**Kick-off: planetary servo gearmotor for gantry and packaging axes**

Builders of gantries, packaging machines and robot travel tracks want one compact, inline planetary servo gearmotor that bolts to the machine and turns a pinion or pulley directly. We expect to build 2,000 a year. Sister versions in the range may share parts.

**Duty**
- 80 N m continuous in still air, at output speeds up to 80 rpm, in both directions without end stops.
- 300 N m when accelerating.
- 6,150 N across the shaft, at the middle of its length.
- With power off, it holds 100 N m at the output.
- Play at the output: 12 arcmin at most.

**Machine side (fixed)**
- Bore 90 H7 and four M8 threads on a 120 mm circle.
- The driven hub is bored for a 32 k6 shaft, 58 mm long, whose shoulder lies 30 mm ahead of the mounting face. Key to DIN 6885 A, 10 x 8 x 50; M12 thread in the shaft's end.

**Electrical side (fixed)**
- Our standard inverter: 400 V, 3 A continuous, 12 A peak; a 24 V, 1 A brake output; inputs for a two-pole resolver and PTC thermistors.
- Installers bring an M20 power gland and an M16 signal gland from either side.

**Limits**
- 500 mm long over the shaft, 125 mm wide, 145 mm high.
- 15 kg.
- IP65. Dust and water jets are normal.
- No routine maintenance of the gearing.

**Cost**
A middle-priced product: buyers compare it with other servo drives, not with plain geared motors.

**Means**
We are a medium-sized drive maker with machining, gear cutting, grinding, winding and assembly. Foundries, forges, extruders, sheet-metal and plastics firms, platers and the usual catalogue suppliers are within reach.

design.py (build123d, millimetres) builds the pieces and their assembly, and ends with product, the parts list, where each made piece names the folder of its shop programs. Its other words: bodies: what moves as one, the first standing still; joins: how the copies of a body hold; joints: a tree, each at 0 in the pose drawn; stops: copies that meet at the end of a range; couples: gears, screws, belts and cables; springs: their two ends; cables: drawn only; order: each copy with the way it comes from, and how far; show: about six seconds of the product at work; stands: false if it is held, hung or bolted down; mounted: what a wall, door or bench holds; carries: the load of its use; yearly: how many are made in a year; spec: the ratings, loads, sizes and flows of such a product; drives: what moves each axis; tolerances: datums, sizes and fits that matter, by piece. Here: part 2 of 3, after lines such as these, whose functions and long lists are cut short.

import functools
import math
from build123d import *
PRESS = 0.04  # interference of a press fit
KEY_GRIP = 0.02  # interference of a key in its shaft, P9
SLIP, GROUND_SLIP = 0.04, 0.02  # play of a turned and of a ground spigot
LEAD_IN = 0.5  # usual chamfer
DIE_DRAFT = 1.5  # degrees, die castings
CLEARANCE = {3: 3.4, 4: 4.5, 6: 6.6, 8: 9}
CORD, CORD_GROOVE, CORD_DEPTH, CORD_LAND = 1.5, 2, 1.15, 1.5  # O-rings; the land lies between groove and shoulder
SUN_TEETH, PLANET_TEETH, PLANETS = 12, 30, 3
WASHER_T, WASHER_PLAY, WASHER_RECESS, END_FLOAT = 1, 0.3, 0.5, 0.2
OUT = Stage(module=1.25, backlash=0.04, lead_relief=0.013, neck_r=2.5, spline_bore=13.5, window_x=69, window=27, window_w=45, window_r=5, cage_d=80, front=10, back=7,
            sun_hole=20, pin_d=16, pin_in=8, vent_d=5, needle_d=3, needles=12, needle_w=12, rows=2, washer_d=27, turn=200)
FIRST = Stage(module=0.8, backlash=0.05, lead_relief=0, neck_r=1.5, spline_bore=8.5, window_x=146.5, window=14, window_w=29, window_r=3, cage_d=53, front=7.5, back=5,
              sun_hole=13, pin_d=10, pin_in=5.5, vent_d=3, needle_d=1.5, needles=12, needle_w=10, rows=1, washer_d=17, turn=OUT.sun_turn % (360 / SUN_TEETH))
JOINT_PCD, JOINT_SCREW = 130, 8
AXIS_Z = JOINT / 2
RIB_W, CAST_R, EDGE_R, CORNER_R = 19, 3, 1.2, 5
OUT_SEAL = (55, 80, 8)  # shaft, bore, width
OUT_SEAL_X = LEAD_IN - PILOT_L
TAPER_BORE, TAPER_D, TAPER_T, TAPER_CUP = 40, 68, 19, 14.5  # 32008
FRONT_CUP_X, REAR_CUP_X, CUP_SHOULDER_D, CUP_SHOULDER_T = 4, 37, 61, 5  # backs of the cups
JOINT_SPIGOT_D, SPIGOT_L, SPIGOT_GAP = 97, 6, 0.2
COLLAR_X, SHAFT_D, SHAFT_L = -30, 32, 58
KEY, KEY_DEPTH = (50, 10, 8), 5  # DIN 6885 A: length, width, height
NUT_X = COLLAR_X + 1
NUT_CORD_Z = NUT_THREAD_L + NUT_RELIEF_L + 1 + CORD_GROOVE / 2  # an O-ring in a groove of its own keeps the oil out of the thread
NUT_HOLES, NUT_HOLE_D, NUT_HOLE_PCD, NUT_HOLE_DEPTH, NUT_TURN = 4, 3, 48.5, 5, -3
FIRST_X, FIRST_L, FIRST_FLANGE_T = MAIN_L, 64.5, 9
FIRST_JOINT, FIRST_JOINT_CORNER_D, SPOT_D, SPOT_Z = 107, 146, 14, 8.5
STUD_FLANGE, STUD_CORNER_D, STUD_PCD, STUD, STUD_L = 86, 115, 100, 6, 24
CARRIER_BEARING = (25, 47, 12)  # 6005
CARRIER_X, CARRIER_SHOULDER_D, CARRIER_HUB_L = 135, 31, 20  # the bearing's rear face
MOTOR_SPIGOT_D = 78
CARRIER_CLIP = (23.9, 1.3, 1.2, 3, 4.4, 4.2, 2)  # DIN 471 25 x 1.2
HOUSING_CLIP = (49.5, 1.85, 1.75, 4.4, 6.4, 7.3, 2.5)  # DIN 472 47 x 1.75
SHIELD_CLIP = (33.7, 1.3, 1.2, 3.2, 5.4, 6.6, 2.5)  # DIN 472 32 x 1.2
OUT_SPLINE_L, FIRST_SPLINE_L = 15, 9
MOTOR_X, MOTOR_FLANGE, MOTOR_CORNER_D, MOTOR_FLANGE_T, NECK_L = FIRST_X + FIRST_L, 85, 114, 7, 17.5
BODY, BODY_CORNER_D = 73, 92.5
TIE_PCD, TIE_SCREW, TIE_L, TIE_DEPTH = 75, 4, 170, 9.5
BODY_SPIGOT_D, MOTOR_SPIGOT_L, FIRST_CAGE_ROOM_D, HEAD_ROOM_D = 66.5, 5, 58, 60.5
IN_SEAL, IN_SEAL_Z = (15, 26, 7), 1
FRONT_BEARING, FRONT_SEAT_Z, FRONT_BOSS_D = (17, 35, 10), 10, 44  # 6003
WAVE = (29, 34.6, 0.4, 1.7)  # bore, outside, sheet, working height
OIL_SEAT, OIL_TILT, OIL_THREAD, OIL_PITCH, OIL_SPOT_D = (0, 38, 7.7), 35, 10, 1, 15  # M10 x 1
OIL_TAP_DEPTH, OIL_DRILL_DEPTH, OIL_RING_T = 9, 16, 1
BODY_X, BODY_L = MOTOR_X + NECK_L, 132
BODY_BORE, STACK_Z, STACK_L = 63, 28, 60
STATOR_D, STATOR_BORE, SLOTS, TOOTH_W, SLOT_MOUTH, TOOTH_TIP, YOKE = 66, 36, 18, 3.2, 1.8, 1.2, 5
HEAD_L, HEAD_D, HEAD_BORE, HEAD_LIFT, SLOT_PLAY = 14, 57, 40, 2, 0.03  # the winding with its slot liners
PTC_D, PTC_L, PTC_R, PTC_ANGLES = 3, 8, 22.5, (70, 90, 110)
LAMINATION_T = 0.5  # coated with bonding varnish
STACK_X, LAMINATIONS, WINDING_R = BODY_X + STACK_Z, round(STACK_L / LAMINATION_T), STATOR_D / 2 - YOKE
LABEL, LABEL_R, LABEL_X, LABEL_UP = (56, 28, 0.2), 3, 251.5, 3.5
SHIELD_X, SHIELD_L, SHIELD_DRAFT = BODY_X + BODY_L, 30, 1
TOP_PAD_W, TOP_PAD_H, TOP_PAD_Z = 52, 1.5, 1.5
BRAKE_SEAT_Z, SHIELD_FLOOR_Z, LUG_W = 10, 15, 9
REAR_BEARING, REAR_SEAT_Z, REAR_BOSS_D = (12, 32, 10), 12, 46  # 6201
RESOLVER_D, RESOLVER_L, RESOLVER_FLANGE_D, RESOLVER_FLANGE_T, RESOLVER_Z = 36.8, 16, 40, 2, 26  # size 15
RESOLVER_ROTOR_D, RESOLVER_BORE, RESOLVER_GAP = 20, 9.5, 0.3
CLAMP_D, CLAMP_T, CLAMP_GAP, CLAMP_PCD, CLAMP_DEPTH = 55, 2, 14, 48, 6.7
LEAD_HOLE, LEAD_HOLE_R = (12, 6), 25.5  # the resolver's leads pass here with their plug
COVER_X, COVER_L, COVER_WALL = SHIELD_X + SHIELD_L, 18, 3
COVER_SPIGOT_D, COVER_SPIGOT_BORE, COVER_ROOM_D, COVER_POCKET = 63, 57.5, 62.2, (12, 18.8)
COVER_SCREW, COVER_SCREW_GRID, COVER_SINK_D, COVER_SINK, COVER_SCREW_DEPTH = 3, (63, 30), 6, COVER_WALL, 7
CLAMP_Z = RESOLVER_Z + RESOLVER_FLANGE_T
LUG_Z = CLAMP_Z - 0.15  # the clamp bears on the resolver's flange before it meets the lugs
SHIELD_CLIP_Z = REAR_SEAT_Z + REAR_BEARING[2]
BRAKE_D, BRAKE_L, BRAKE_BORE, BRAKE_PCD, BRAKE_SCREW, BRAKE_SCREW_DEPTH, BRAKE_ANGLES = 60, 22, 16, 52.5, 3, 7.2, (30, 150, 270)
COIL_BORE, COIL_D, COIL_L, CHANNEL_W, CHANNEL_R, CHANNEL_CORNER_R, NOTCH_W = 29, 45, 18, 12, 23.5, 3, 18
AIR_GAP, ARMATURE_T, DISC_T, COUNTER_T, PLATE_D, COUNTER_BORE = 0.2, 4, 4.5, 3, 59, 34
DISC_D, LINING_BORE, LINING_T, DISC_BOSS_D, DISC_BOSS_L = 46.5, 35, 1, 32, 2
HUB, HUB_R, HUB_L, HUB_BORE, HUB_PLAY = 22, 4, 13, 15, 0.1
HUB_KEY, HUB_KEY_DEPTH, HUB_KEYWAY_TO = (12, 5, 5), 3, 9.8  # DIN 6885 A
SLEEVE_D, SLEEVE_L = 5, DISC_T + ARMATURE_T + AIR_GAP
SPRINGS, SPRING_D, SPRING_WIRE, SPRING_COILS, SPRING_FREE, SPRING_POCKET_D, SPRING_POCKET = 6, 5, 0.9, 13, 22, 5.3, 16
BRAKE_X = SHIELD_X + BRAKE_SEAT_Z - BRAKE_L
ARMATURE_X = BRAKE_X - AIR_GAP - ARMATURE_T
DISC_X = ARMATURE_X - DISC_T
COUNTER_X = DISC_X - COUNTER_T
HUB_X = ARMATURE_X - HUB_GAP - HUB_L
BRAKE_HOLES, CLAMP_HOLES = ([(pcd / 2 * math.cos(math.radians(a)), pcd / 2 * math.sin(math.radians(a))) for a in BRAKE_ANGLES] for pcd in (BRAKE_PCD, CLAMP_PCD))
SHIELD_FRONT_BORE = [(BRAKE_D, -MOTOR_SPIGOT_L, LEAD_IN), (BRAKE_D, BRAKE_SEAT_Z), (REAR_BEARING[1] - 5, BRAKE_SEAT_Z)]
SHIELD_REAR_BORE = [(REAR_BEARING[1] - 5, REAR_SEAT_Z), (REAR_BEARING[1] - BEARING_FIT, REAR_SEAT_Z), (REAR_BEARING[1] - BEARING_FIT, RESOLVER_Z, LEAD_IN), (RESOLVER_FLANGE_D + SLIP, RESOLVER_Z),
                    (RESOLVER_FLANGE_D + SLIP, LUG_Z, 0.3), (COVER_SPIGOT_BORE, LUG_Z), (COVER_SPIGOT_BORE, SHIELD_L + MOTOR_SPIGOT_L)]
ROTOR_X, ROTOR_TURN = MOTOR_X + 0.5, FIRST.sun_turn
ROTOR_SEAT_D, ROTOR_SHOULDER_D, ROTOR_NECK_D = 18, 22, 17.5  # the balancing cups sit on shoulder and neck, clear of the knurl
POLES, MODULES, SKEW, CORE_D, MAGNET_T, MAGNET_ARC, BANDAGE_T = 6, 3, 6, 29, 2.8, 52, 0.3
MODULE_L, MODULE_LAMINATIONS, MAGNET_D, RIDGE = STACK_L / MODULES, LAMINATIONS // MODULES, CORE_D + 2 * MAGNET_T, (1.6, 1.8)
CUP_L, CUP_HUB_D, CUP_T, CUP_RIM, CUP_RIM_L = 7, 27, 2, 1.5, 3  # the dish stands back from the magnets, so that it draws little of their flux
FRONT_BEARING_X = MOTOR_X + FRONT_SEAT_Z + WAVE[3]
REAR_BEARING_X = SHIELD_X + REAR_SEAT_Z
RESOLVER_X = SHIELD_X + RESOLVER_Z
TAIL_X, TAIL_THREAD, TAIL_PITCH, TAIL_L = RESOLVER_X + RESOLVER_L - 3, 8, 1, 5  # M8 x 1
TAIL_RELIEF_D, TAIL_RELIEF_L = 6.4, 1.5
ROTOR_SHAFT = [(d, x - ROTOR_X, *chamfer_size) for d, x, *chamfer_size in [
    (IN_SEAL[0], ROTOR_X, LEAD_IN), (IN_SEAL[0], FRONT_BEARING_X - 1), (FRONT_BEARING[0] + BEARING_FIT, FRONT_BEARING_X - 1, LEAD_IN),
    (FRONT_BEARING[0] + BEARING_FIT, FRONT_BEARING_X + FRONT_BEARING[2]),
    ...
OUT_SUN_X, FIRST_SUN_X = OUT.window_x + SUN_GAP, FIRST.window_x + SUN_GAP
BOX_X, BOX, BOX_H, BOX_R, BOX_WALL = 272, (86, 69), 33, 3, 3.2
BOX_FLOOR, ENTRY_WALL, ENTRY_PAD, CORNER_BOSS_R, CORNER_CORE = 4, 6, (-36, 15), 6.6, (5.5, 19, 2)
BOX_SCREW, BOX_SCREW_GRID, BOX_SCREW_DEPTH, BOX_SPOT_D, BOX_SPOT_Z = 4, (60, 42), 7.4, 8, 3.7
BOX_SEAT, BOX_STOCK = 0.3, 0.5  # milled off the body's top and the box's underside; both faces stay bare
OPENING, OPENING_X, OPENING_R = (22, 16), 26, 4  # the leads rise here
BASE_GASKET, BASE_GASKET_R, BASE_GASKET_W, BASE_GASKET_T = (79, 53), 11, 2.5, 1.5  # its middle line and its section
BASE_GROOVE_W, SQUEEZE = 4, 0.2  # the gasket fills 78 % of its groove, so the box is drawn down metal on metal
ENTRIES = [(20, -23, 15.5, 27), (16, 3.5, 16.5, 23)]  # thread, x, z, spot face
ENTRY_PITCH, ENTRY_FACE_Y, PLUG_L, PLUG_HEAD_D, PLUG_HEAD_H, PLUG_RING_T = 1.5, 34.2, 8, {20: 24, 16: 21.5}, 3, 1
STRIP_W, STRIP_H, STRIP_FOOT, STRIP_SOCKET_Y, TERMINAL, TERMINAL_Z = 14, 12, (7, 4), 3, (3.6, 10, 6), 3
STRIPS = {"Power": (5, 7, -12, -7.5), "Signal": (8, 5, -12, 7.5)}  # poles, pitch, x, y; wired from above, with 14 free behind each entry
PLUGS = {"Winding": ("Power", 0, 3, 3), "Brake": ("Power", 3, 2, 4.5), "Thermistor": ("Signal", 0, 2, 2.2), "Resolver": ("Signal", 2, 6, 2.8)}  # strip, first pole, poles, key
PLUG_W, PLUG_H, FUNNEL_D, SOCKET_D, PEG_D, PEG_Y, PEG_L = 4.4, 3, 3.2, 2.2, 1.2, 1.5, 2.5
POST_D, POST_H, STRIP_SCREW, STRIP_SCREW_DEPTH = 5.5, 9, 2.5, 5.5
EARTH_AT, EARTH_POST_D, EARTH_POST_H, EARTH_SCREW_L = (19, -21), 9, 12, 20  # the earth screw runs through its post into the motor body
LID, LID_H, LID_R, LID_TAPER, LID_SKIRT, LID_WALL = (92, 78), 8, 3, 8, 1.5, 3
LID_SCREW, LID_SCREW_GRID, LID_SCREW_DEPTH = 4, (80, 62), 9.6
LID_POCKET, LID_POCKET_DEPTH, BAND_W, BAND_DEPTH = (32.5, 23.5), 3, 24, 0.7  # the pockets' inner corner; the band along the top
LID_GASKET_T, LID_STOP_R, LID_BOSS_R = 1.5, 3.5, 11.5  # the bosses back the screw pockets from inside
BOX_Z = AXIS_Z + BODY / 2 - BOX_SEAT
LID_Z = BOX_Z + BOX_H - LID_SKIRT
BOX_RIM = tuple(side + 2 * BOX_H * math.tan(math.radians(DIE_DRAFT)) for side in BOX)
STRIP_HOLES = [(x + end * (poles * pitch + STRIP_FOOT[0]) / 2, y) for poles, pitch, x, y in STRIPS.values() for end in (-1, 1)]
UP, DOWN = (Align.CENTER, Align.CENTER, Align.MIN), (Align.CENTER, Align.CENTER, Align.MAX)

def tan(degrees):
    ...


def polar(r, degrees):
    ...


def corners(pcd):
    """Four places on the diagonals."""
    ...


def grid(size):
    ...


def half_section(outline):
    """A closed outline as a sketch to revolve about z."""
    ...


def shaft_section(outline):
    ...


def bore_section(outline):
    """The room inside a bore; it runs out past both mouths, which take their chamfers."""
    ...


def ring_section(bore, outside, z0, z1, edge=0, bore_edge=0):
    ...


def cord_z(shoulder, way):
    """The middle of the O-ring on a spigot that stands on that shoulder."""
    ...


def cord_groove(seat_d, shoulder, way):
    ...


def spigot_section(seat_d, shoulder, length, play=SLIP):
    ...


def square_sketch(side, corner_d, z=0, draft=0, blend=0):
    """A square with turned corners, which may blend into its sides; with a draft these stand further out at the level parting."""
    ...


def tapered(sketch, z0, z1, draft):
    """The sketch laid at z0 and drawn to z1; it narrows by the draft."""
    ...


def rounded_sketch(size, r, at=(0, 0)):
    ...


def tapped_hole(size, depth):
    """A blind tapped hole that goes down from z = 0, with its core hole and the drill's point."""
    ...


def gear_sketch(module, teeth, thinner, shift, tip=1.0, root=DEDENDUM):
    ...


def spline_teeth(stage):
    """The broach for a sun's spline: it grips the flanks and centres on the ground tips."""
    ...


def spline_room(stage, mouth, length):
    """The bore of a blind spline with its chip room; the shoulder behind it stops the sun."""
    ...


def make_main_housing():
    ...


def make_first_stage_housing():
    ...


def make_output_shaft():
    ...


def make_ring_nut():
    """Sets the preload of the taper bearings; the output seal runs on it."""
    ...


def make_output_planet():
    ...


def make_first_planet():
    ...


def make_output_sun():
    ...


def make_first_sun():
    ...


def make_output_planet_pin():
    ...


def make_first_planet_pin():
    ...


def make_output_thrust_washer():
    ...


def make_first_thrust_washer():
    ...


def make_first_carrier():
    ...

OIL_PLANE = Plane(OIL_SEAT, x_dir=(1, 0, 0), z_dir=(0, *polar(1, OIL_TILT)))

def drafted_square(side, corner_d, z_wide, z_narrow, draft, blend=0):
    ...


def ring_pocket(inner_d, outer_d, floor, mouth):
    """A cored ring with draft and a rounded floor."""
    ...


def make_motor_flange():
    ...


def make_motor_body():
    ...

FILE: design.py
@functools.cache
def shield_casting(front=0, rear=SHIELD_L):
    with BuildPart() as casting:
        add(drafted_square(BODY + 0.4 + 2 * (rear - SHIELD_L) * tan(SHIELD_DRAFT), BODY_CORNER_D + 0.4 + 2 * (rear - SHIELD_L) * tan(SHIELD_DRAFT), rear, front, SHIELD_DRAFT))
        with BuildSketch(Plane.XY.offset(rear)):  # the low pad behind the terminal box
            with Locations((0, BODY / 2 - 3)):
                Rectangle(TOP_PAD_W, 2 * (3 + TOP_PAD_H + (rear - SHIELD_L) * tan(SHIELD_DRAFT)))
        pad = extrude(amount=TOP_PAD_Z - rear, taper=SHIELD_DRAFT, mode=Mode.PRIVATE)
        add(pad.fillet(3, pad.edges().group_by(Axis.Z)[0].filter_by(Axis.Y)))
    return casting.part


def shield_pockets(mouth):
    """Cored between the bearing boss and the wall; three lugs take the screws of brake and resolver."""
    with BuildPart() as pockets:
        add(ring_pocket(REAR_BOSS_D - 1, COVER_SPIGOT_BORE, SHIELD_FLOOR_Z, mouth))
        with BuildSketch(Plane.XY.offset(SHIELD_FLOOR_Z)):
            with PolarLocations(CLAMP_PCD / 2, len(BRAKE_ANGLES), BRAKE_ANGLES[0]):
                Rectangle(2 * LUG_W, LUG_W + 1)
        extrude(amount=mouth - SHIELD_FLOOR_Z, taper=2 * DIE_DRAFT, mode=Mode.SUBTRACT)
    return pockets.part


def make_rear_shield():
    with BuildPart() as shield:
        add(shield_casting())
        for seat_d, shoulder, way in ((BODY_SPIGOT_D, 0, -1), (COVER_SPIGOT_D, SHIELD_L, 1)):
            revolve(spigot_section(seat_d, shoulder, way * MOTOR_SPIGOT_L), Axis.Z)
            revolve(cord_groove(seat_d, shoulder, way), Axis.Z, mode=Mode.SUBTRACT)
        revolve(bore_section(SHIELD_FRONT_BORE + SHIELD_REAR_BORE), Axis.Z, mode=Mode.SUBTRACT)
        with Locations((0, 0, SHIELD_CLIP_Z)):
            Cylinder(SHIELD_CLIP[0] / 2, SHIELD_CLIP[1], align=UP, mode=Mode.SUBTRACT)
        add(shield_pockets(CLAMP_Z + 1), mode=Mode.SUBTRACT)
        with Locations(*corners(TIE_PCD)):
            Cylinder(CLEARANCE[TIE_SCREW] / 2, SHIELD_L, align=UP, mode=Mode.SUBTRACT)
        with Locations(*[Pos(x, y, BRAKE_SEAT_Z) * Rot(180, 0, 0) for x, y in BRAKE_HOLES]):
            add(tapped_hole(BRAKE_SCREW, BRAKE_SCREW_DEPTH), mode=Mode.SUBTRACT)
        with Locations((0, 0, LUG_Z)), Locations(*CLAMP_HOLES):
            add(tapped_hole(BRAKE_SCREW, CLAMP_DEPTH), mode=Mode.SUBTRACT)
        with Locations((0, 0, SHIELD_L)), Locations(*grid(COVER_SCREW_GRID)):
            add(tapped_hole(COVER_SCREW, COVER_SCREW_DEPTH), mode=Mode.SUBTRACT)
        with BuildSketch(Plane.XY.offset(BRAKE_SEAT_Z)):
            with Locations((0, LEAD_HOLE_R)):
                SlotOverall(*LEAD_HOLE)
        extrude(amount=CLAMP_Z - BRAKE_SEAT_Z, mode=Mode.SUBTRACT)
    return shield.part


@functools.cache
def cover_casting(front=0):
    depth = COVER_L - COVER_WALL
    narrower = lambda z: 2 * z * tan(DIE_DRAFT)
    with BuildPart() as casting:
        add(drafted_square(BODY - 2 * front * tan(SHIELD_DRAFT), BODY_CORNER_D - 2 * front * tan(SHIELD_DRAFT), front, COVER_L, SHIELD_DRAFT))
        fillet(casting.edges().group_by(Axis.Z)[-1], EDGE_R)
        with Locations((0, 0, front)):
            Cone((COVER_ROOM_D - narrower(front)) / 2, (COVER_ROOM_D - narrower(depth)) / 2, depth - front, align=UP, mode=Mode.SUBTRACT)
        fillet(casting.edges().filter_by(GeomType.CIRCLE).filter_by_position(Axis.Z, depth - 0.1, depth + 0.1), EDGE_R)
        with BuildSketch() as pockets:  # the corners are cored; the through-bolts' heads lie there
            with Locations(COVER_POCKET):
                Rectangle(BODY, BODY, align=(Align.MIN, Align.MIN))
            add(square_sketch(BODY - 4, BODY_CORNER_D - 5), mode=Mode.INTERSECT)
            Circle(COVER_SPIGOT_D / 2 + 1.7, mode=Mode.SUBTRACT)
            fillet(pockets.vertices(), 1.2)
            mirror(about=Plane.YZ)
            mirror(about=Plane.XZ)
        for pocket in pockets.faces():
            core = tapered(pocket, -1, depth, DIE_DRAFT)
            add(core.fillet(0.6, core.edges().group_by(Axis.Z)[-1]), mode=Mode.SUBTRACT)
        with Locations((0, 0, COVER_L - COVER_SINK)), Locations(*grid(COVER_SCREW_GRID)):
            Cone(COVER_SINK_D / 2, COVER_SINK_D / 2 + 0.1, COVER_SINK, align=UP, mode=Mode.SUBTRACT)
            Cone((CLEARANCE[COVER_SCREW] + narrower(depth + 1)) / 2, CLEARANCE[COVER_SCREW] / 2, depth + 1, align=DOWN, mode=Mode.SUBTRACT)
    return casting.part


def make_rear_cover():
    with BuildPart() as cover:
        add(cover_casting())
        revolve(shaft_section([(COVER_SPIGOT_D + 2 * LEAD_IN, 0), (COVER_SPIGOT_D, LEAD_IN), (COVER_SPIGOT_D, SPIGOT_L)]), Axis.Z, mode=Mode.SUBTRACT)
    return cover.part


def slot_sketch(inset):
    """One stator slot, between teeth with parallel sides."""
    half = lambda r: r * tan(180 / SLOTS) - (TOOTH_W / 2 + inset) / math.cos(math.pi / SLOTS)
    near, far = STATOR_BORE / 2 + TOOTH_TIP + inset, WINDING_R - inset
    with BuildSketch() as slot:
        Polygon((near, -half(near)), (far, -half(far)), (far, half(far)), (near, half(near)), align=None)
    return slot.sketch


def stator_slot_sketch():
    """A slot with its mouth, which runs out into the bore."""
    with BuildSketch() as slot:
        add(slot_sketch(0))
        with Locations((STATOR_BORE / 2, 0)):
            Rectangle(3 * TOOTH_TIP, SLOT_MOUTH)
    return slot.sketch


def make_stator_lamination():
    with BuildPart() as lamination:
        with BuildSketch():
            Circle(STATOR_D / 2)
            Circle(STATOR_BORE / 2, mode=Mode.SUBTRACT)
            with PolarLocations(0, SLOTS, 90):
                add(stator_slot_sketch(), mode=Mode.SUBTRACT)
        extrude(amount=LAMINATION_T)
    return lamination.part


def rotor_sketch():
    with BuildSketch() as outline:
        Circle(CORE_D / 2)
        with PolarLocations(CORE_D / 2, POLES, 180 / POLES):  # ridges that space the magnets
            Rectangle(*RIDGE)
    return outline.sketch


def make_rotor_lamination():
    with BuildPart() as lamination:
        with BuildSketch():
            add(rotor_sketch())
            Circle(ROTOR_SEAT_D / 2, mode=Mode.SUBTRACT)
        extrude(amount=LAMINATION_T)
    return lamination.part


def make_rotor_shaft():  # the seat of the laminations is knurled
    with BuildPart() as shaft:
        revolve(shaft_section(ROTOR_SHAFT), Axis.Z)
        revolve(ring_section(TAIL_RELIEF_D, TAIL_THREAD, TAIL_X - TAIL_RELIEF_L - ROTOR_X, TAIL_X - ROTOR_X), Axis.Z, mode=Mode.SUBTRACT)
        revolve(half_section([(0, 0), *spline_room(FIRST, 0, FIRST_SPLINE_L)]), Axis.Z, mode=Mode.SUBTRACT)
        extrude(gear_sketch(*spline_teeth(FIRST)), amount=FIRST_SPLINE_L, mode=Mode.SUBTRACT)
        with BuildSketch(Plane.YZ.offset(HUB_BORE / 2 - HUB_KEY_DEPTH)):
            with Locations((0, HUB_X + HUB_L / 2 - ROTOR_X)):
                SlotOverall(HUB_KEY[0], HUB_KEY[1] - KEY_GRIP, rotation=90)
        extrude(amount=HUB_KEY[2], mode=Mode.SUBTRACT)
    return shaft.part


def cup_outline(bore):
    """Hub, dish and rim; the hub bears on the laminations at z = 0."""
    rim_bore, back, end = MAGNET_D - 2 * CUP_RIM, CUP_L - CUP_T, CUP_L + CUP_RIM_L
    return [(CUP_HUB_D, 0, 0.3), (CUP_HUB_D, back), (MAGNET_D, back, 0.3), (MAGNET_D, end, 0.3), (rim_bore, end), (rim_bore, CUP_L), (bore, CUP_L, 0.3), (bore, 0, LEAD_IN)]


def balancing_cup(bore):  # steel like its shaft, so the fit holds when hot; its rim takes the balancing putty
    with BuildPart() as cup:
        revolve(half_section(cup_outline(bore)), Axis.Z)
    return cup.part


def make_balancing_cup():
    return balancing_cup(ROTOR_NECK_D)


def make_front_balancing_cup():
    return balancing_cup(ROTOR_SHOULDER_D)


def clamp_sketch():
    with BuildSketch() as clamp:
        Circle(CLAMP_D / 2)
        Circle(RESOLVER_D / 2 + 0.2, mode=Mode.SUBTRACT)
        Rectangle(CLAMP_GAP, CLAMP_D, align=(Align.CENTER, Align.MIN), mode=Mode.SUBTRACT)
        with Locations(*CLAMP_HOLES):
            Circle(CLEARANCE[BRAKE_SCREW] / 2, mode=Mode.SUBTRACT)
    return clamp.sketch


def make_resolver_clamp():  # loosened, it lets the resolver be turned to match the magnets
    with BuildPart() as clamp:
        extrude(clamp_sketch(), amount=CLAMP_T)
    return clamp.part


def label_sketch():
    with BuildSketch() as label:
        RectangleRounded(*LABEL[:2], LABEL_R)
    return label.sketch


def make_rating_label():
    with BuildPart() as label:
        extrude(label_sketch(), amount=LABEL[2])
    return label.part


# ================================================================ brake
def channel_sketch(width):
    """A way for the leads along the top of the brake; they lie in it with their plugs while the rotor is slid in."""
    return rounded_sketch((width, width), CHANNEL_CORNER_R, (0, CHANNEL_R + width / 2))

def make_brake_body():
    with BuildPart() as body:
        revolve(ring_section(BRAKE_BORE, BRAKE_D - SLIP, 0, BRAKE_L, edge=LEAD_IN), Axis.Z)
        revolve(ring_section(COIL_BORE, COIL_D, 0, COIL_L), Axis.Z, mode=Mode.SUBTRACT)
        with PolarLocations(BRAKE_PCD / 2, SPRINGS):
            Cylinder(SPRING_POCKET_D / 2, SPRING_POCKET, align=UP, mode=Mode.SUBTRACT)
        with Locations(*BRAKE_HOLES):
            Cylinder(CLEARANCE[BRAKE_SCREW] / 2, BRAKE_L, align=UP, mode=Mode.SUBTRACT)
        extrude(channel_sketch(CHANNEL_W), amount=BRAKE_L, mode=Mode.SUBTRACT)
        with Locations((0, CHANNEL_R - 2)):  # the coil's leads come out here
            Box(2 * CHANNEL_CORNER_R, 8, COIL_L, align=UP, mode=Mode.SUBTRACT)
    return body.part


def armature_sketch():
    with BuildSketch() as plate:
        Circle(PLATE_D / 2)
        Circle(BRAKE_BORE / 2, mode=Mode.SUBTRACT)
        with PolarLocations(BRAKE_PCD / 2 + SLEEVE_D, len(BRAKE_ANGLES), BRAKE_ANGLES[0]):  # it slides on the sleeves, which take its torque
            SlotCenterToCenter(2 * SLEEVE_D, SLEEVE_D + 0.3, mode=Mode.SUBTRACT)
        add(channel_sketch(NOTCH_W), mode=Mode.SUBTRACT)
    return plate.sketch


def make_brake_armature():
    with BuildPart() as armature:
        extrude(armature_sketch(), amount=ARMATURE_T)
    return armature.part


def counterplate_sketch():
    with BuildSketch() as plate:
        Circle(PLATE_D / 2)
        Circle(COUNTER_BORE / 2, mode=Mode.SUBTRACT)
        with Locations(*BRAKE_HOLES):
            Circle(CLEARANCE[BRAKE_SCREW] / 2, mode=Mode.SUBTRACT)
        add(channel_sketch(NOTCH_W), mode=Mode.SUBTRACT)
    return plate.sketch


def make_brake_counterplate():
    with BuildPart() as plate:
        extrude(counterplate_sketch(), amount=COUNTER_T)
    return plate.part


def make_brake_hub():
    with BuildPart() as hub:
        with BuildSketch():
            RectangleRounded(HUB - HUB_PLAY, HUB - HUB_PLAY, HUB_R, rotation=45)
        extrude(amount=HUB_L)
        chamfer(hub.edges().group_by(Axis.Z)[-1], LEAD_IN)
        revolve(bore_section([(HUB_BORE, 0, LEAD_IN), (HUB_BORE, HUB_L, LEAD_IN)]), Axis.Z, mode=Mode.SUBTRACT)
        Box(HUB_KEYWAY_TO, HUB_KEY[1], HUB_L, align=(Align.MIN, Align.CENTER, Align.MIN), mode=Mode.SUBTRACT)
    return hub.part


def make_brake_sleeve():  # its length sets the air gap
    with BuildPart() as sleeve:
        revolve(ring_section(BRAKE_SCREW + 0.2, SLEEVE_D, 0, SLEEVE_L), Axis.Z)
    return sleeve.part


def make_brake_spring():
    with BuildPart() as spring:
        revolve(ring_section(SPRING_D - 2 * SPRING_WIRE, SPRING_D, 0, SPRING_POCKET + AIR_GAP), Axis.Z)
    return spring.part


# ================================================================ terminal box
def rim_sketch(inset, boss_r):
    """The box's rim, moved in by inset and led round the inside of the lid screws."""
    with BuildSketch() as rim:
        Rectangle(BOX_RIM[0] - 2 * inset, BOX_RIM[1] - 2 * inset)
        with Locations(*grid((LID_SCREW_GRID[0] + 2 * boss_r, LID_SCREW_GRID[1] + 2 * boss_r))):
            RectangleRounded(4 * boss_r, 4 * boss_r, boss_r, mode=Mode.SUBTRACT)
    return rim.sketch


@functools.cache
def box_room(top=BOX_H):
    """The inside of the box, with the corner bosses, the thick walls for the entries and the posts."""
    wider = (top - BOX_H) * tan(DIE_DRAFT)
    with BuildPart() as room:
        with BuildSketch() as mouth:
            add(rim_sketch(BOX_WALL - wider, CORNER_BOSS_R - wider))
            for side in (-1, 1):
                with Locations((sum(ENTRY_PAD) / 2, side * BOX_RIM[1] / 2)):
                    RectangleRounded(ENTRY_PAD[1] - ENTRY_PAD[0], 2 * (ENTRY_WALL - wider), 2, mode=Mode.SUBTRACT)
        extrude(Pos(0, 0, top) * mouth.sketch, amount=top - BOX_FLOOR, dir=(0, 0, -1), taper=DIE_DRAFT)
        for places, d, height in ((STRIP_HOLES, POST_D, POST_H), ([EARTH_AT], EARTH_POST_D, EARTH_POST_H + BOX_STOCK)):
            with Locations((0, 0, height)), Locations(*places):
                Cone(d / 2 + height * tan(2 * DIE_DRAFT), d / 2, height, align=DOWN, mode=Mode.SUBTRACT)
    return room.part


@functools.cache
def box_casting(top=BOX_H):
    wider = 2 * (top - BOX_H) * tan(DIE_DRAFT)
    with BuildPart() as casting:
        add(tapered(rounded_sketch((BOX_RIM[0] + wider, BOX_RIM[1] + wider), BOX_R + wider / 2), top, -BOX_STOCK, DIE_DRAFT))
        fillet(casting.edges().group_by(Axis.Z)[0], EDGE_R)
        add(box_room(top), mode=Mode.SUBTRACT)
        add(tapered(rounded_sketch(OPENING, OPENING_R, (OPENING_X, 0)), BOX_FLOOR, -BOX_STOCK, 2 * DIE_DRAFT), mode=Mode.SUBTRACT)
        d, depth, inward = CORNER_CORE
        with Locations((0, 0, -BOX_STOCK)), Locations(*grid([side - 2 * inward for side in LID_SCREW_GRID])):  # the bosses are cored from below
            Cone(d / 2, d / 2 - depth * tan(DIE_DRAFT), depth, align=UP, mode=Mode.SUBTRACT)
    return casting.part


def base_frame(width):
    """A band along the middle line of the base gasket."""
    with BuildSketch() as frame:
        for more, mode in ((width, Mode.ADD), (-width, Mode.SUBTRACT)):
            RectangleRounded(BASE_GASKET[0] + more, BASE_GASKET[1] + more, BASE_GASKET_R + more / 2, mode=mode)
    return frame.sketch


def entry_plane(x, z, side):
    """The spot face of a cable entry; its z points out of the box."""
    return Plane((x, side * ENTRY_FACE_Y, z), x_dir=(1, 0, 0), z_dir=(0, side, 0))


def make_terminal_box():
    with BuildPart() as box:
        add(box_casting())
        for thread, x, z, spot_d in ENTRIES:
            with Locations(entry_plane(x, z, -1), entry_plane(x, z, 1)):
                Cylinder(spot_d / 2, 3, align=UP, mode=Mode.SUBTRACT)
                Cylinder(thread / 2, PLUG_L + 2, align=DOWN, mode=Mode.SUBTRACT)
        split(bisect_by=Plane.XY)
        extrude(base_frame(BASE_GROOVE_W), amount=BASE_GASKET_T * (1 - SQUEEZE), mode=Mode.SUBTRACT)
        for places, height, spot_d in ((grid(BOX_SCREW_GRID), BOX_SPOT_Z, BOX_SPOT_D), ([EARTH_AT], EARTH_POST_H, EARTH_POST_D + 1)):  # bare spot faces
            with Locations((0, 0, height)), Locations(*places):
                Cylinder(CLEARANCE[BOX_SCREW] / 2, height, align=DOWN, mode=Mode.SUBTRACT)
                Cylinder(spot_d / 2, 1, align=UP, mode=Mode.SUBTRACT)
        for places, height, size, depth in ((grid(LID_SCREW_GRID), BOX_H, LID_SCREW, LID_SCREW_DEPTH), (STRIP_HOLES, POST_H, STRIP_SCREW, STRIP_SCREW_DEPTH)):
            with Locations((0, 0, height)), Locations(*places):
                add(tapped_hole(size, depth), mode=Mode.SUBTRACT)
    return box.part


@functools.cache
def lid_casting():
    seat = LID_SKIRT + LID_GASKET_T * (1 - SQUEEZE)
    with BuildPart() as lid:
        add(tapered(rounded_sketch(LID, LID_R), 0, LID_H, LID_TAPER))
        fillet(lid.edges().group_by(Axis.Z)[-1], 0.8)
        for x, y in grid((2 * LID_POCKET[0] + 20, 2 * LID_POCKET[1] + 20)):
            add(tapered(rounded_sketch((20, 20), 2.5, (x, y)), LID_H, LID_H - LID_POCKET_DEPTH, 5), mode=Mode.SUBTRACT)
        add(tapered(rounded_sketch((LID[0] + 10, BAND_W), 1), LID_H, LID_H - BAND_DEPTH, 20), mode=Mode.SUBTRACT)
        add(tapered(rounded_sketch((BOX_RIM[0] + 0.8, BOX_RIM[1] + 0.8), BOX_R), 0, LID_SKIRT, 5), mode=Mode.SUBTRACT)  # the skirt
        add(tapered(rim_sketch(-0.2, LID_STOP_R - 0.15), LID_SKIRT, seat, 5), mode=Mode.SUBTRACT)  # the corners stand on the box and set the gasket's squeeze
        room = tapered(rim_sketch(BOX_WALL + 0.5, LID_BOSS_R), seat, LID_H - LID_WALL, 10)
        add(room.fillet(1, room.edges().group_by(Axis.Z)[-1]), mode=Mode.SUBTRACT)
        with Locations(*grid(LID_SCREW_GRID)):
            Cone(CLEARANCE[LID_SCREW] / 2 + 0.1, CLEARANCE[LID_SCREW] / 2 - 0.15, LID_H, align=UP, mode=Mode.SUBTRACT)
    return lid.part


def make_box_lid():
    return lid_casting()


def lid_gasket_sketch():
    with BuildSketch() as gasket:
        add(rim_sketch(0, LID_STOP_R))
        add(rim_sketch(BOX_WALL, CORNER_BOSS_R), mode=Mode.SUBTRACT)
    return gasket.sketch


def make_lid_gasket():
    with BuildPart() as gasket:
        extrude(lid_gasket_sketch(), amount=LID_GASKET_T)
    return gasket.part


def make_base_gasket():
    with BuildPart() as gasket:
        extrude(base_frame(BASE_GASKET_W), amount=BASE_GASKET_T)
    return gasket.part


# ================================================================ bought parts
TAPER_ROLLERS, TAPER_ANGLE, TAPER_LEAN, TAPER_APEX, TAPER_REACH, TAPER_ROLLER_D = 22, 13.86, 12.36, -114.3, 126.2, 6.6  # 32008
SEAL_RIBS, SEAL_RIB, SEAL_RIB_R = 20, (4, 1, 0.4), 34
SOCKET_HEADS = {2.5: (4.5, 2), 3: (5.5, 2.5), 4: (7, 3), 8: (13, 6)}  # ISO 4762: head, key


def make_taper_cup():
    race = lambda z: 2 * (z - TAPER_APEX) * tan(TAPER_ANGLE) + 0.08
    with BuildPart() as cup:
        revolve(half_section([(race(0), 0), (TAPER_D, 0, 0.8), (TAPER_D, TAPER_CUP), (race(TAPER_CUP), TAPER_CUP)]), Axis.Z)
    return cup.part


def make_taper_cone():
    taper, long = tan(TAPER_ANGLE - TAPER_LEAN), 0.68 * TAPER_T
    race = lambda z: 2 * (z - TAPER_APEX) * tan(2 * TAPER_LEAN - TAPER_ANGLE) + 0.3
    low, high = 0.13 * TAPER_T, 0.81 * TAPER_T
    small_rib, large_rib = race(low) + TAPER_ROLLER_D / 4, race(high) + 0.7 * TAPER_ROLLER_D
    with BuildPart() as cone:
        revolve(half_section([(TAPER_BORE, 0), (small_rib, 0), (small_rib, low), (race(low), low), (race(high), high), (large_rib, high),
                              (large_rib, TAPER_T), (TAPER_BORE, TAPER_T, 0.8)]), Axis.Z)
        with PolarLocations(0, TAPER_ROLLERS), Locations(Pos(0, 0, TAPER_APEX) * Rot(0, TAPER_LEAN, 0) * Pos(0, 0, TAPER_REACH)):
            Cone((TAPER_REACH - long / 2) * taper, (TAPER_REACH + long / 2) * taper, long)
    return cone.part


def ball_ring(size, inner):
    """One ring of a deep groove bearing; the inner one carries the balls."""
    bore, outside, width = size
    middle, ball = (bore + outside) / 4, 0.29 * (outside - bore)
    with BuildPart() as ring:
        if inner:
            revolve(ring_section(bore, 2 * middle - 0.6 * ball, 0, width, bore_edge=0.3), Axis.Z)
            with Locations((0, 0, width / 2)), PolarLocations(middle, int(4.2 * middle / ball)):
                Sphere(ball / 2, rotation=(0, 90, 0))
        else:
            revolve(ring_section(2 * middle + 0.6 * ball, outside, 0, width, edge=0.3), Axis.Z)
            with Locations((0, 0, width / 2)):
                Torus(middle, ball / 2 + 0.03, mode=Mode.SUBTRACT)
    return ring.part


def needle_set(stage):
    """A needle roller and cage assembly, drawn as one piece."""
    middle = (stage.pin_d + stage.planet_bore) / 4
    with BuildPart() as needles:
        revolve(ring_section(2 * middle - stage.needle_d / 2, 2 * middle + stage.needle_d / 2, 0, stage.needle_w), Axis.Z)
        with Locations((0, 0, stage.needle_w / 2)), PolarLocations(middle, stage.needles):
            Cylinder(stage.needle_d / 2, 0.8 * stage.needle_w)
    return needles.part


def shaft_seal(size, ribs=0):
    """DIN 3760 AS; the air side lies on z = 0."""
    shaft, bore, w = size
    room = bore - shaft
    case = [(0.95, 0), (1, 0.1), (1, 0.9), (0.93, 1), (0.76, 1), (0.72, 0.95), (0.72, 0.28)]
    lip = [(0.3, 0.28), (0.25, 0.42), (0.3, 0.56), (0.4, 0.62), (0.4, 0.76), (0.3, 0.95), (0.23, 0.95), (0, 0.72), (0.2, 0.28), (0, 0.16), (0, 0.08), (0.24, 0.12), (0.3, 0)]
    with BuildPart() as seal:
        revolve(half_section([(shaft + a * room, b * w) for a, b in case] + [(shaft + 2 * a * w, b * w) for a, b in lip]), Axis.Z)
        if ribs:
            with PolarLocations(SEAL_RIB_R, ribs):
                Box(*SEAL_RIB, align=DOWN)
    return seal.part


def o_ring(seat_d):
    with BuildPart() as ring:
        Torus(seat_d / 2 - CORD / 2, CORD / 2)
    return ring.part


def circlip(size, on_shaft):
    """DIN 471 on a shaft, DIN 472 in a bore; the gap lies at -y."""
    groove, _, thick, wide, lug, gap, hole = size
    r, way = groove / 2, 1 if on_shaft else -1
    eye, spread = r + way * (lug - hole), gap / 2 + hole
    eyes = [(side * spread, -math.sqrt(eye**2 - spread**2)) for side in (-1, 1)]
    with BuildPart() as clip:
        with BuildSketch():
            Circle(r + 0.8 * wide * on_shaft)
            with Locations((0, -0.2 * wide * (not on_shaft))):
                Circle(r - 0.8 * wide * (not on_shaft), mode=Mode.SUBTRACT)
            with Locations(*eyes):
                Circle(hole + 0.6 * (not on_shaft))
            Circle(r, mode=Mode.SUBTRACT if on_shaft else Mode.INTERSECT)
            Rectangle(gap, groove, align=(Align.CENTER, Align.MAX), mode=Mode.SUBTRACT)
            with Locations(*eyes):
                Circle(hole / 2, mode=Mode.SUBTRACT)
        extrude(amount=thick)
    return clip.part


def make_wave_spring():
    bore, outside, sheet, height = WAVE
    wave = (height - sheet) / 2
    rim = lambda d: Edge.make_spline([(*polar(d / 2, a), wave + wave * math.cos(math.radians(3 * a))) for a in range(0, 360, 10)], periodic=True)
    with BuildPart() as spring:
        extrude(Face.make_surface_from_curves(rim(bore), rim(outside)), amount=sheet, dir=(0, 0, 1))
    return spring.part


def parallel_key(size):
    with BuildPart() as key:
        with BuildSketch():
            SlotOverall(size[0], size[1])
        extrude(amount=size[2])
        chamfer(key.edges().group_by(Axis.Z)[-1] + key.edges().group_by(Axis.Z)[0], 0.5 if size[1] > 8 else 0.3)
    return key.part


def rod(d, length, bottom):
    with BuildPart() as pin:
        revolve(shaft_section([(d, bottom, d / 10), (d, bottom + length, d / 10)]), Axis.Z)
    return pin.part


def hexagon(flats, height):
    with BuildPart() as head:
        with BuildSketch():
            RegularPolygon(flats / 2, 6, major_radius=False)
        extrude(amount=height)
        revolve(shaft_section([(0.98 * flats, 0), (1.2 * flats, 0.08 * flats), (1.2 * flats, height - 0.08 * flats), (0.98 * flats, height)]), Axis.Z, mode=Mode.INTERSECT)
    return head.part


def socket_screw(size, length):
    head, key = SOCKET_HEADS[size]
    with BuildPart() as screw:
        revolve(shaft_section([(size, -length, size / 10), (size, 0), (head, 0), (head, size, size / 10)]), Axis.Z)
        with BuildSketch(Plane.XY.offset(size)):
            RegularPolygon(key / 2, 6, major_radius=False)
        extrude(amount=-0.55 * size, mode=Mode.SUBTRACT)
    return screw.part


def hexagon_screw(size, length, flats, height):
    with BuildPart() as screw:
        add(hexagon(flats, height))
        revolve(shaft_section([(size, -length, size / 10), (size, 0)]), Axis.Z)
    return screw.part


def nut(size, flats, height):
    with BuildPart() as hexagon_nut:
        add(hexagon(flats, height))
        Cylinder(size / 2, height, align=UP, mode=Mode.SUBTRACT)
    return hexagon_nut.part


def washer(bore, outside, thick):
    with BuildPart() as ring:
        revolve(ring_section(bore, outside, 0, thick), Axis.Z)
    return ring.part


def make_oil_plug():  # DIN 908 M10 x 1
    with BuildPart() as plug:
        revolve(shaft_section([(OIL_THREAD, -8, 0.7), (OIL_THREAD, 0), (14, 0), (14, 3, LEAD_IN)]), Axis.Z)
        with BuildSketch(Plane.XY.offset(3)):
            RegularPolygon(2.5, 6, major_radius=False)
        extrude(amount=-5, mode=Mode.SUBTRACT)
    return plug.part


def blanking_plug(thread):
    head = PLUG_HEAD_D[thread] / 2
    with BuildPart() as plug:
        with BuildSketch(Plane.XZ):
            with BuildLine():
                Polyline((0, PLUG_HEAD_H), (0, -3), (thread / 2 - 3, -3), (thread / 2 - 3, -PLUG_L), (thread / 2 - 1, -PLUG_L), (thread / 2, 1 - PLUG_L), (thread / 2, 0), (head, 0), (head, 1))
                TangentArc((0, PLUG_HEAD_H), (head, 1), tangent=(1, 0))
            make_face()
        revolve(axis=Axis.Z)
        with BuildSketch(Plane.XY.offset(PLUG_HEAD_H)):
            Rectangle(9, 1.8)
            Rectangle(1.8, 9)
        extrude(amount=-2.5, taper=8, mode=Mode.SUBTRACT)
    return plug.part


def make_winding():
    with BuildPart() as winding:
        for z in (-HEAD_L, STACK_L + HEAD_LIFT):
            revolve(ring_section(HEAD_BORE, HEAD_D, z, z + HEAD_L - HEAD_LIFT), Axis.Z)
        fillet(winding.edges().filter_by(GeomType.CIRCLE), 1.5)
        with BuildSketch(Plane.XY.offset(-2 * HEAD_LIFT)):
            with PolarLocations(0, SLOTS, 90):
                add(slot_sketch(SLOT_PLAY))
        extrude(amount=STACK_L + 4 * HEAD_LIFT)
        with Locations(*[(*polar(PTC_R, a), STACK_L + HEAD_L) for a in PTC_ANGLES]):
            Cylinder(PTC_D / 2 + 0.03, PTC_L, align=DOWN, mode=Mode.SUBTRACT)
    return winding.part


def make_magnet():
    with BuildPart() as magnet:
        revolve(Rot(0, 0, -MAGNET_ARC / 2) * ring_section(CORE_D + 0.06, MAGNET_D, 0.05, MODULE_L - 0.05), Axis.Z, MAGNET_ARC)
    return magnet.part


def make_brake_disc():
    """A steel core with a boss, and a bonded lining on each face."""
    with BuildPart() as disc:
        revolve(shaft_section([(DISC_BOSS_D, -DISC_BOSS_L), (DISC_BOSS_D, LINING_T), (LINING_BORE, LINING_T), (LINING_BORE, 0), (DISC_D, 0),
                               (DISC_D, DISC_T), (LINING_BORE, DISC_T), (LINING_BORE, DISC_T - LINING_T)]), Axis.Z)
        with BuildSketch():
            RectangleRounded(HUB, HUB, HUB_R - 0.5, rotation=45)
        extrude(amount=DISC_T, both=True, mode=Mode.SUBTRACT)
    return disc.part


def make_resolver_stator():
    bore = RESOLVER_ROTOR_D + 2 * RESOLVER_GAP
    with BuildPart() as stator:
        revolve(half_section([(bore, 0), (RESOLVER_FLANGE_D, 0, 0.3), (RESOLVER_FLANGE_D, RESOLVER_FLANGE_T), (RESOLVER_D, RESOLVER_FLANGE_T),
                              (RESOLVER_D, RESOLVER_L, LEAD_IN), (bore, RESOLVER_L)]), Axis.Z)
    return stator.part


def make_resolver_rotor():
    nose, end = REAR_BEARING_X + REAR_BEARING[2] - RESOLVER_X, TAIL_X - RESOLVER_X
    with BuildPart() as rotor:
        revolve(half_section([(RESOLVER_BORE, nose), (16, nose), (16, 1), (RESOLVER_ROTOR_D, 1), (RESOLVER_ROTOR_D, end), (RESOLVER_BORE, end)]), Axis.Z)
    return rotor.part


def pole_places(strip):
    poles, pitch, x, y = STRIPS[strip]
    return [(x + (k - (poles - 1) / 2) * pitch, y) for k in range(poles)]


def inner_socket(strip, pole):
    x, y = pole_places(strip)[pole]
    return x, y - math.copysign(STRIP_SOCKET_Y, y)


def terminal_strip(name):
    """The polyamide body of a terminal row, with a foot at each end, two funnels for each pole and a hole for each plug's key."""
    poles, pitch, x, y = STRIPS[name]
    with BuildPart() as strip:
        Box(poles * pitch, STRIP_W, STRIP_H, align=UP)
        Box(poles * pitch + 2 * STRIP_FOOT[0], STRIP_W, STRIP_FOOT[1], align=UP)
        with GridLocations(poles * pitch + STRIP_FOOT[0], 1, 2, 1):
            Cylinder(STRIP_SCREW / 2 + 0.2, STRIP_H, align=UP, mode=Mode.SUBTRACT)
        with Locations((0, 0, TERMINAL_Z)), GridLocations(pitch, 1, poles, 1):
            Box(*[size + 0.04 for size in TERMINAL], align=UP, mode=Mode.SUBTRACT)
            with GridLocations(1, 2 * STRIP_SOCKET_Y, 1, 2):
                Cylinder(FUNNEL_D / 2, STRIP_H, align=UP, mode=Mode.SUBTRACT)
        for row, first, _, key in PLUGS.values():
            if row == name:
                with Locations(Pos(*inner_socket(row, first)) * Pos(key - x, PEG_Y - y, STRIP_H)):
                    Cylinder(PEG_D / 2 + 0.1, PEG_L + 0.2, align=DOWN, mode=Mode.SUBTRACT)
    return strip.part


def lead_plug(name):
    """Its noses grip in the funnels, and its peg fits one place and one way only; the crimped pins stay undrawn."""
    strip, _, poles, key = PLUGS[name]
    pitch = STRIPS[strip][1]
    with BuildPart() as plug:
        with Locations(((poles - 1) * pitch / 2, 0)):
            Box(poles * pitch - 0.6, PLUG_W, PLUG_H, align=UP)
        with Locations((key, PEG_Y)):
            Cylinder(PEG_D / 2, PEG_L, align=DOWN)
        with Locations(*[(k * pitch, 0, -PEG_L) for k in range(poles)]):
            Cylinder((FUNNEL_D + PRESS) / 2, PEG_L, align=UP)
            Cylinder(SOCKET_D / 2, PEG_L + PLUG_H, align=UP, mode=Mode.SUBTRACT)
    return plug.part


def make_terminal():
    """One pole with its two sockets; their springs stay undrawn."""
    with BuildPart() as terminal:
        Box(*TERMINAL, align=UP)
        with Locations((0, 0, 1)), GridLocations(1, 2 * STRIP_SOCKET_Y, 1, 2):
            Cylinder(SOCKET_D / 2, TERMINAL[2], align=UP, mode=Mode.SUBTRACT)
    return terminal.part


# ================================================================ places
def at(x, turn=0, across=0, up=0):
    """On the gearmotor's axis or beside it, with z toward the rear."""
    return Plane((x, across, AXIS_Z + up), x_dir=(0, 1, 0), z_dir=(1, 0, 0)).location * Rot(0, 0, turn)


def facing_front(x, across=0, up=0):
    return at(x, 0, across, up) * Rot(0, 180, 0)


def on_pins(stage, z):
    """Where the planets' pins stand, at z behind the front of the windows."""
    return [at(stage.window_x + z, stage.turn + 360 * k / PLANETS) * Pos(stage.orbit, 0) for k in range(PLANETS)]


def needle_places(stage):
    """Each planet's rows of needles, side by side in the middle of its bore."""
    spare = (stage.window - 2 * WASHER_T - stage.rows * stage.needle_w) / (stage.rows + 1)
    return [place for row in range(stage.rows) for place in on_pins(stage, WASHER_T + spare + row * (stage.needle_w + spare))]


def in_box(x=0, y=0, z=0):
    return Pos(BOX_X + x, y, BOX_Z + z)


def on_strip(plug):
    return in_box(*inner_socket(*PLUGS[plug][:2]), POST_H + STRIP_H)


def plug_places(thread, lift):
    return [in_box() * entry_plane(x, z, side).offset(lift).location * Rot(0, 0, 35 * (side < 0)) for size, x, z, _ in ENTRIES if size == thread for side in (-1, 1)]


PLANET_Z = WASHER_T - WASHER_RECESS + END_FLOAT / 2
SPRING_PLACES = [polar(BRAKE_PCD / 2, 360 * k / SPRINGS) for k in range(SPRINGS)]
MODULE_PLACES = [at(STACK_X + k * MODULE_L, (k - 1) * SKEW) for k in range(MODULES)]

if __name__ == "__main__":
    cup, cone = make_taper_cup(), make_taper_cone()
    output_planet, output_needles, output_pin, output_washer = make_output_planet(), needle_set(OUT), make_output_planet_pin(), make_output_thrust_washer()
    first_planet, first_needles, first_pin, first_washer = make_first_planet(), needle_set(FIRST), make_first_planet_pin(), make_first_thrust_washer()
    housing_screw, stud, motor_nut = socket_screw(JOINT_SCREW, 20), rod(STUD, STUD_L, -STUD_L), nut(STUD, 10, 5.2)
    stator_lamination, rotor_lamination = make_stator_lamination(), make_rotor_lamination()
    magnet, thermistor = make_magnet(), rod(PTC_D, PTC_L, -PTC_L)
    sleeve, spring, brake_screw, clamp_screw = make_brake_sleeve(), make_brake_spring(), socket_screw(BRAKE_SCREW, 40), socket_screw(BRAKE_SCREW, 8)
    body_ring, tie_screw, cover_screw = o_ring(BODY_SPIGOT_D), socket_screw(TIE_SCREW, TIE_L), socket_screw(COVER_SCREW, 20)
    box_screw, strip_screw, lid_screw = socket_screw(BOX_SCREW, 10), socket_screw(STRIP_SCREW, 8), hexagon_screw(LID_SCREW, 12, 7, 2.8)
    large_plug, small_plug = blanking_plug(20), blanking_plug(16)
    large_ring, small_ring = washer(20, PLUG_HEAD_D[20], PLUG_RING_T), washer(16, PLUG_HEAD_D[16], PLUG_RING_T)
    terminal = make_terminal()

    assembly = Compound(children=[
        at(0) * make_main_housing(),  # Main housing-1
        at(OUT_SEAL_X) * shaft_seal(OUT_SEAL, SEAL_RIBS),  # Output seal-1
        *[place * cup for place in (facing_front(FRONT_CUP_X), at(REAR_CUP_X))],  # Taper bearing cup
        *[place * cone for place in (facing_front(FRONT_CUP_X), at(REAR_CUP_X))],  # Taper bearing cone
        at(COLLAR_X, OUT.turn) * make_output_shaft(),  # Output shaft-1
        at(COLLAR_X - SHAFT_L / 2, OUT.turn) * Location((SHAFT_D / 2 - KEY_DEPTH, 0, 0), (0, 90, 0)) * parallel_key(KEY),  # Output key-1
        at(COLLAR_X + NUT_CORD_Z) * o_ring(TAPER_BORE),  # Nut O-ring-1
        at(NUT_X, NUT_TURN) * make_ring_nut(),  # Ring nut-1
        *[place * output_planet for place in on_pins(OUT, PLANET_Z)],  # Output planet
        *[place * output_needles for place in needle_places(OUT)],  # Output needle set
        *[place * output_pin for place in on_pins(OUT, -OUT.pin_in)],  # Output planet pin
        *[place * output_washer for place in on_pins(OUT, 0) + on_pins(OUT, OUT.window - WASHER_T)],  # Output thrust washer
        at(OUT_SUN_X, OUT.sun_turn) * make_output_sun(),  # Output sun-1

        at(FIRST_X) * make_first_stage_housing(),  # First-stage housing-1
        at(FIRST_X + cord_z(0, -1)) * o_ring(JOINT_SPIGOT_D),  # Housing O-ring-1
        *[at(FIRST_X + SPOT_Z, 0, *place) * housing_screw for place in corners(JOINT_PCD)],  # Housing screw
        at(CARRIER_X - CARRIER_BEARING[2]) * ball_ring(CARRIER_BEARING, False),  # Carrier bearing outer ring-1
        at(CARRIER_X - CARRIER_BEARING[2]) * ball_ring(CARRIER_BEARING, True),  # Carrier bearing inner ring-1
        at(CARRIER_X - CARRIER_BEARING[2] - HOUSING_CLIP[2]) * circlip(HOUSING_CLIP, False),  # Housing circlip-1
        at(CARRIER_X - CARRIER_BEARING[2] - CARRIER_CLIP[2], 180) * circlip(CARRIER_CLIP, True),  # Carrier circlip-1
        at(CARRIER_X, FIRST.turn) * make_first_carrier(),  # First carrier-1
        *[place * first_planet for place in on_pins(FIRST, PLANET_Z)],  # First planet
        *[place * first_needles for place in needle_places(FIRST)],  # First needle set
        *[place * first_pin for place in on_pins(FIRST, -FIRST.pin_in)],  # First planet pin
        *[place * first_washer for place in on_pins(FIRST, 0) + on_pins(FIRST, FIRST.window - WASHER_T)],  # First thrust washer
        at(FIRST_SUN_X, FIRST.sun_turn) * make_first_sun(),  # First sun-1

        at(MOTOR_X) * make_motor_flange(),  # Motor flange-1
        at(MOTOR_X + cord_z(0, -1)) * o_ring(MOTOR_SPIGOT_D),  # Flange O-ring-1
        *[at(MOTOR_X - FIRST_FLANGE_T + STUD_L + LEAD_IN, 0, *place) * stud for place in corners(STUD_PCD)],  # Motor stud
        *[at(MOTOR_X + MOTOR_FLANGE_T, 15 + 90 * k, *place) * motor_nut for k, place in enumerate(corners(STUD_PCD))],  # Motor nut
        at(MOTOR_X) * OIL_PLANE.location * washer(OIL_THREAD + 0.2, 13.5, OIL_RING_T),  # Oil plug ring-1
        at(MOTOR_X) * OIL_PLANE.offset(OIL_RING_T).location * make_oil_plug(),  # Oil plug-1
        facing_front(MOTOR_X + IN_SEAL_Z + IN_SEAL[2]) * shaft_seal(IN_SEAL),  # Input seal-1
        at(MOTOR_X + FRONT_SEAT_Z) * make_wave_spring(),  # Wave spring-1
        at(FRONT_BEARING_X) * ball_ring(FRONT_BEARING, False),  # Front bearing outer ring-1
        at(FRONT_BEARING_X) * ball_ring(FRONT_BEARING, True),  # Front bearing inner ring-1

        at(BODY_X) * make_motor_body(),  # Motor body-1
        *[at(x) * body_ring for x in (cord_z(BODY_X, 1), cord_z(SHIELD_X, -1))],  # Body O-ring
        Plane((LABEL_X, -BODY / 2, AXIS_Z + LABEL_UP), x_dir=(1, 0, 0), z_dir=(0, -1, 0)).location * make_rating_label(),  # Rating label-1
        *[at(STACK_X + k * LAMINATION_T) * stator_lamination for k in range(LAMINATIONS)],  # Stator lamination
        at(STACK_X) * make_winding(),  # Stator winding-1
        *[at(STACK_X + STACK_L + HEAD_L, 0, *polar(PTC_R, a)) * thermistor for a in PTC_ANGLES],  # Thermistor
        at(ROTOR_X, ROTOR_TURN) * make_rotor_shaft(),  # Rotor shaft-1
        *[place * Pos(0, 0, k * LAMINATION_T) * rotor_lamination for place in MODULE_PLACES for k in range(MODULE_LAMINATIONS)],  # Rotor lamination
        *[place * Rot(0, 0, 360 * k / POLES) * magnet for place in MODULE_PLACES for k in range(POLES)],  # Magnet

        at(STACK_X) * washer(MAGNET_D + 0.04, MAGNET_D + 2 * BANDAGE_T, STACK_L),  # Rotor bandage-1
        facing_front(STACK_X) * make_front_balancing_cup(),  # Front balancing cup-1
        at(STACK_X + STACK_L) * make_balancing_cup(),  # Balancing cup-1

        at(HUB_X + HUB_L / 2, ROTOR_TURN) * Location((HUB_BORE / 2 - HUB_KEY_DEPTH, 0, 0), (0, 90, 0)) * parallel_key(HUB_KEY),  # Hub key-1
        at(HUB_X, ROTOR_TURN) * make_brake_hub(),  # Brake hub-1
        at(DISC_X, ROTOR_TURN) * make_brake_disc(),  # Brake disc-1
        at(COUNTER_X) * make_brake_counterplate(),  # Brake counterplate-1
        at(ARMATURE_X) * make_brake_armature(),  # Brake armature-1
        at(BRAKE_X) * make_brake_body(),  # Brake body-1
        at(BRAKE_X + LEAD_IN) * washer(COIL_BORE + 0.2, COIL_D - 0.2, COIL_L - LEAD_IN),  # Brake coil-1
        *[at(BRAKE_X - AIR_GAP, 0, *place) * spring for place in SPRING_PLACES],  # Brake spring
        *[at(DISC_X, 0, *place) * sleeve for place in BRAKE_HOLES],  # Brake sleeve
        *[facing_front(COUNTER_X, *place) * brake_screw for place in BRAKE_HOLES],  # Brake screw

        at(SHIELD_X) * make_rear_shield(),  # Rear shield-1
        *[at(COVER_X, 0, *place) * tie_screw for place in corners(TIE_PCD)],  # Tie screw
        at(REAR_BEARING_X) * ball_ring(REAR_BEARING, False),  # Rear bearing outer ring-1
        at(REAR_BEARING_X) * ball_ring(REAR_BEARING, True),  # Rear bearing inner ring-1
        at(SHIELD_X + SHIELD_CLIP_Z) * circlip(SHIELD_CLIP, False),  # Shield circlip-1
        at(RESOLVER_X) * make_resolver_stator(),  # Resolver stator-1
        at(RESOLVER_X) * make_resolver_rotor(),  # Resolver rotor-1
        at(TAIL_X) * nut(TAIL_THREAD, 13, 4),  # Resolver nut-1
        at(SHIELD_X + CLAMP_Z) * make_resolver_clamp(),  # Resolver clamp-1
        *[at(SHIELD_X + CLAMP_Z + CLAMP_T, 0, *place) * clamp_screw for place in CLAMP_HOLES],  # Clamp screw
        at(cord_z(COVER_X, 1)) * o_ring(COVER_SPIGOT_D),  # Cover O-ring-1
        at(COVER_X) * make_rear_cover(),  # Rear cover-1
        *[at(COVER_X + COVER_L - COVER_SINK, 0, *place) * cover_screw for place in grid(COVER_SCREW_GRID)],  # Cover screw

        in_box() * make_base_gasket(),  # Base gasket-1
        in_box() * make_terminal_box(),  # Terminal box-1
        *[in_box(*place, BOX_SPOT_Z) * box_screw for place in grid(BOX_SCREW_GRID)],  # Box screw
        in_box(*STRIPS["Power"][2:], POST_H) * terminal_strip("Power"),  # Power strip-1
        *[in_box(*place, POST_H + TERMINAL_Z) * terminal for place in pole_places("Power")],  # Power terminal
        in_box(*STRIPS["Signal"][2:], POST_H) * terminal_strip("Signal"),  # Signal strip-1
        *[in_box(*place, POST_H + TERMINAL_Z) * terminal for place in pole_places("Signal")],  # Signal terminal
        *[in_box(*place, POST_H + STRIP_FOOT[1]) * strip_screw for place in STRIP_HOLES],  # Strip screw
        on_strip("Winding") * lead_plug("Winding"),  # Winding plug-1
        on_strip("Brake") * lead_plug("Brake"),  # Brake plug-1
        on_strip("Thermistor") * lead_plug("Thermistor"),  # Thermistor plug-1
        on_strip("Resolver") * lead_plug("Resolver"),  # Resolver plug-1
        in_box(*EARTH_AT, EARTH_POST_H) * washer(4.3, 9, 0.8),  # Earth washer-1
        in_box(*EARTH_AT, EARTH_POST_H + 0.8) * washer(4.1, 7.6, 0.9),  # Earth lock washer-1
        in_box(*EARTH_AT, EARTH_POST_H + 0.8 + 0.9) * socket_screw(BOX_SCREW, EARTH_SCREW_L),  # Earth screw-1
        *[place * large_ring for place in plug_places(20, 0)],  # Plug seal M20
        *[place * small_ring for place in plug_places(16, 0)],  # Plug seal M16
        *[place * large_plug for place in plug_places(20, PLUG_RING_T * (1 - SQUEEZE))],  # Blanking plug M20
        *[place * small_plug for place in plug_places(16, PLUG_RING_T * (1 - SQUEEZE))],  # Blanking plug M16
        in_box(z=BOX_H) * make_lid_gasket(),  # Lid gasket-1
        Pos(BOX_X, 0, LID_Z) * make_box_lid(),  # Box lid-1
        *[Pos(BOX_X + x, y, LID_Z + LID_H - LID_POCKET_DEPTH) * lid_screw for x, y in grid(LID_SCREW_GRID)],  # Lid screw
    ])


# ================================================================ product
REAR, FRONT, ABOVE = [1, 0, 0], [-1, 0, 0], [0, 0, 1]
PAINT = "#2b2d2f paint"


def copies(name, count, first=1):
    return [f"{name}-{k}" for k in range(first, first + count)]


def point(x, across=0, up=0):
    return [x, across, AXIS_Z + up]


def made(name, material, finish, **more):
    return {name: {"folder": name.lower().replace(" ", "_").replace("-", "_"), "material": material, "finish": finish, **more}}


def bought(name, material, finish, grams, **more):
    return {"bought": name, "material": material, "finish": finish, "grams": grams, **more}


def ball_bearing(place, number, size, grams):
    name = "deep groove ball bearing {}, {} x {} x {}".format(number, *size)
    return {f"{place} bearing {ring} ring": bought(name, "bearing steel 100Cr6", "ground steel", grams / 2) for ring in ("outer", "inner")}


def thread(male, d, pitch, z0, z1):
    return [{"male": male, "d": d, "pitch": pitch, "from": [0, 0, z0], "to": [0, 0, z1]}]


def put(names, way=None, travel=0, **more):
    return {"put": [names] if isinstance(names, str) else names, **({"from": list(way), "travel": travel} if way else {}), **more}


def outward(degrees):
    return [0, *polar(1, degrees)]


def stacked(laminations):
    return [put(laminations[0]), *[put(name, REAR, 2) for name in laminations[1:]]]


def needle_rows(stage, name, k):
    return [f"{name} needle set-{k + row * PLANETS}" for row in range(stage.rows)]
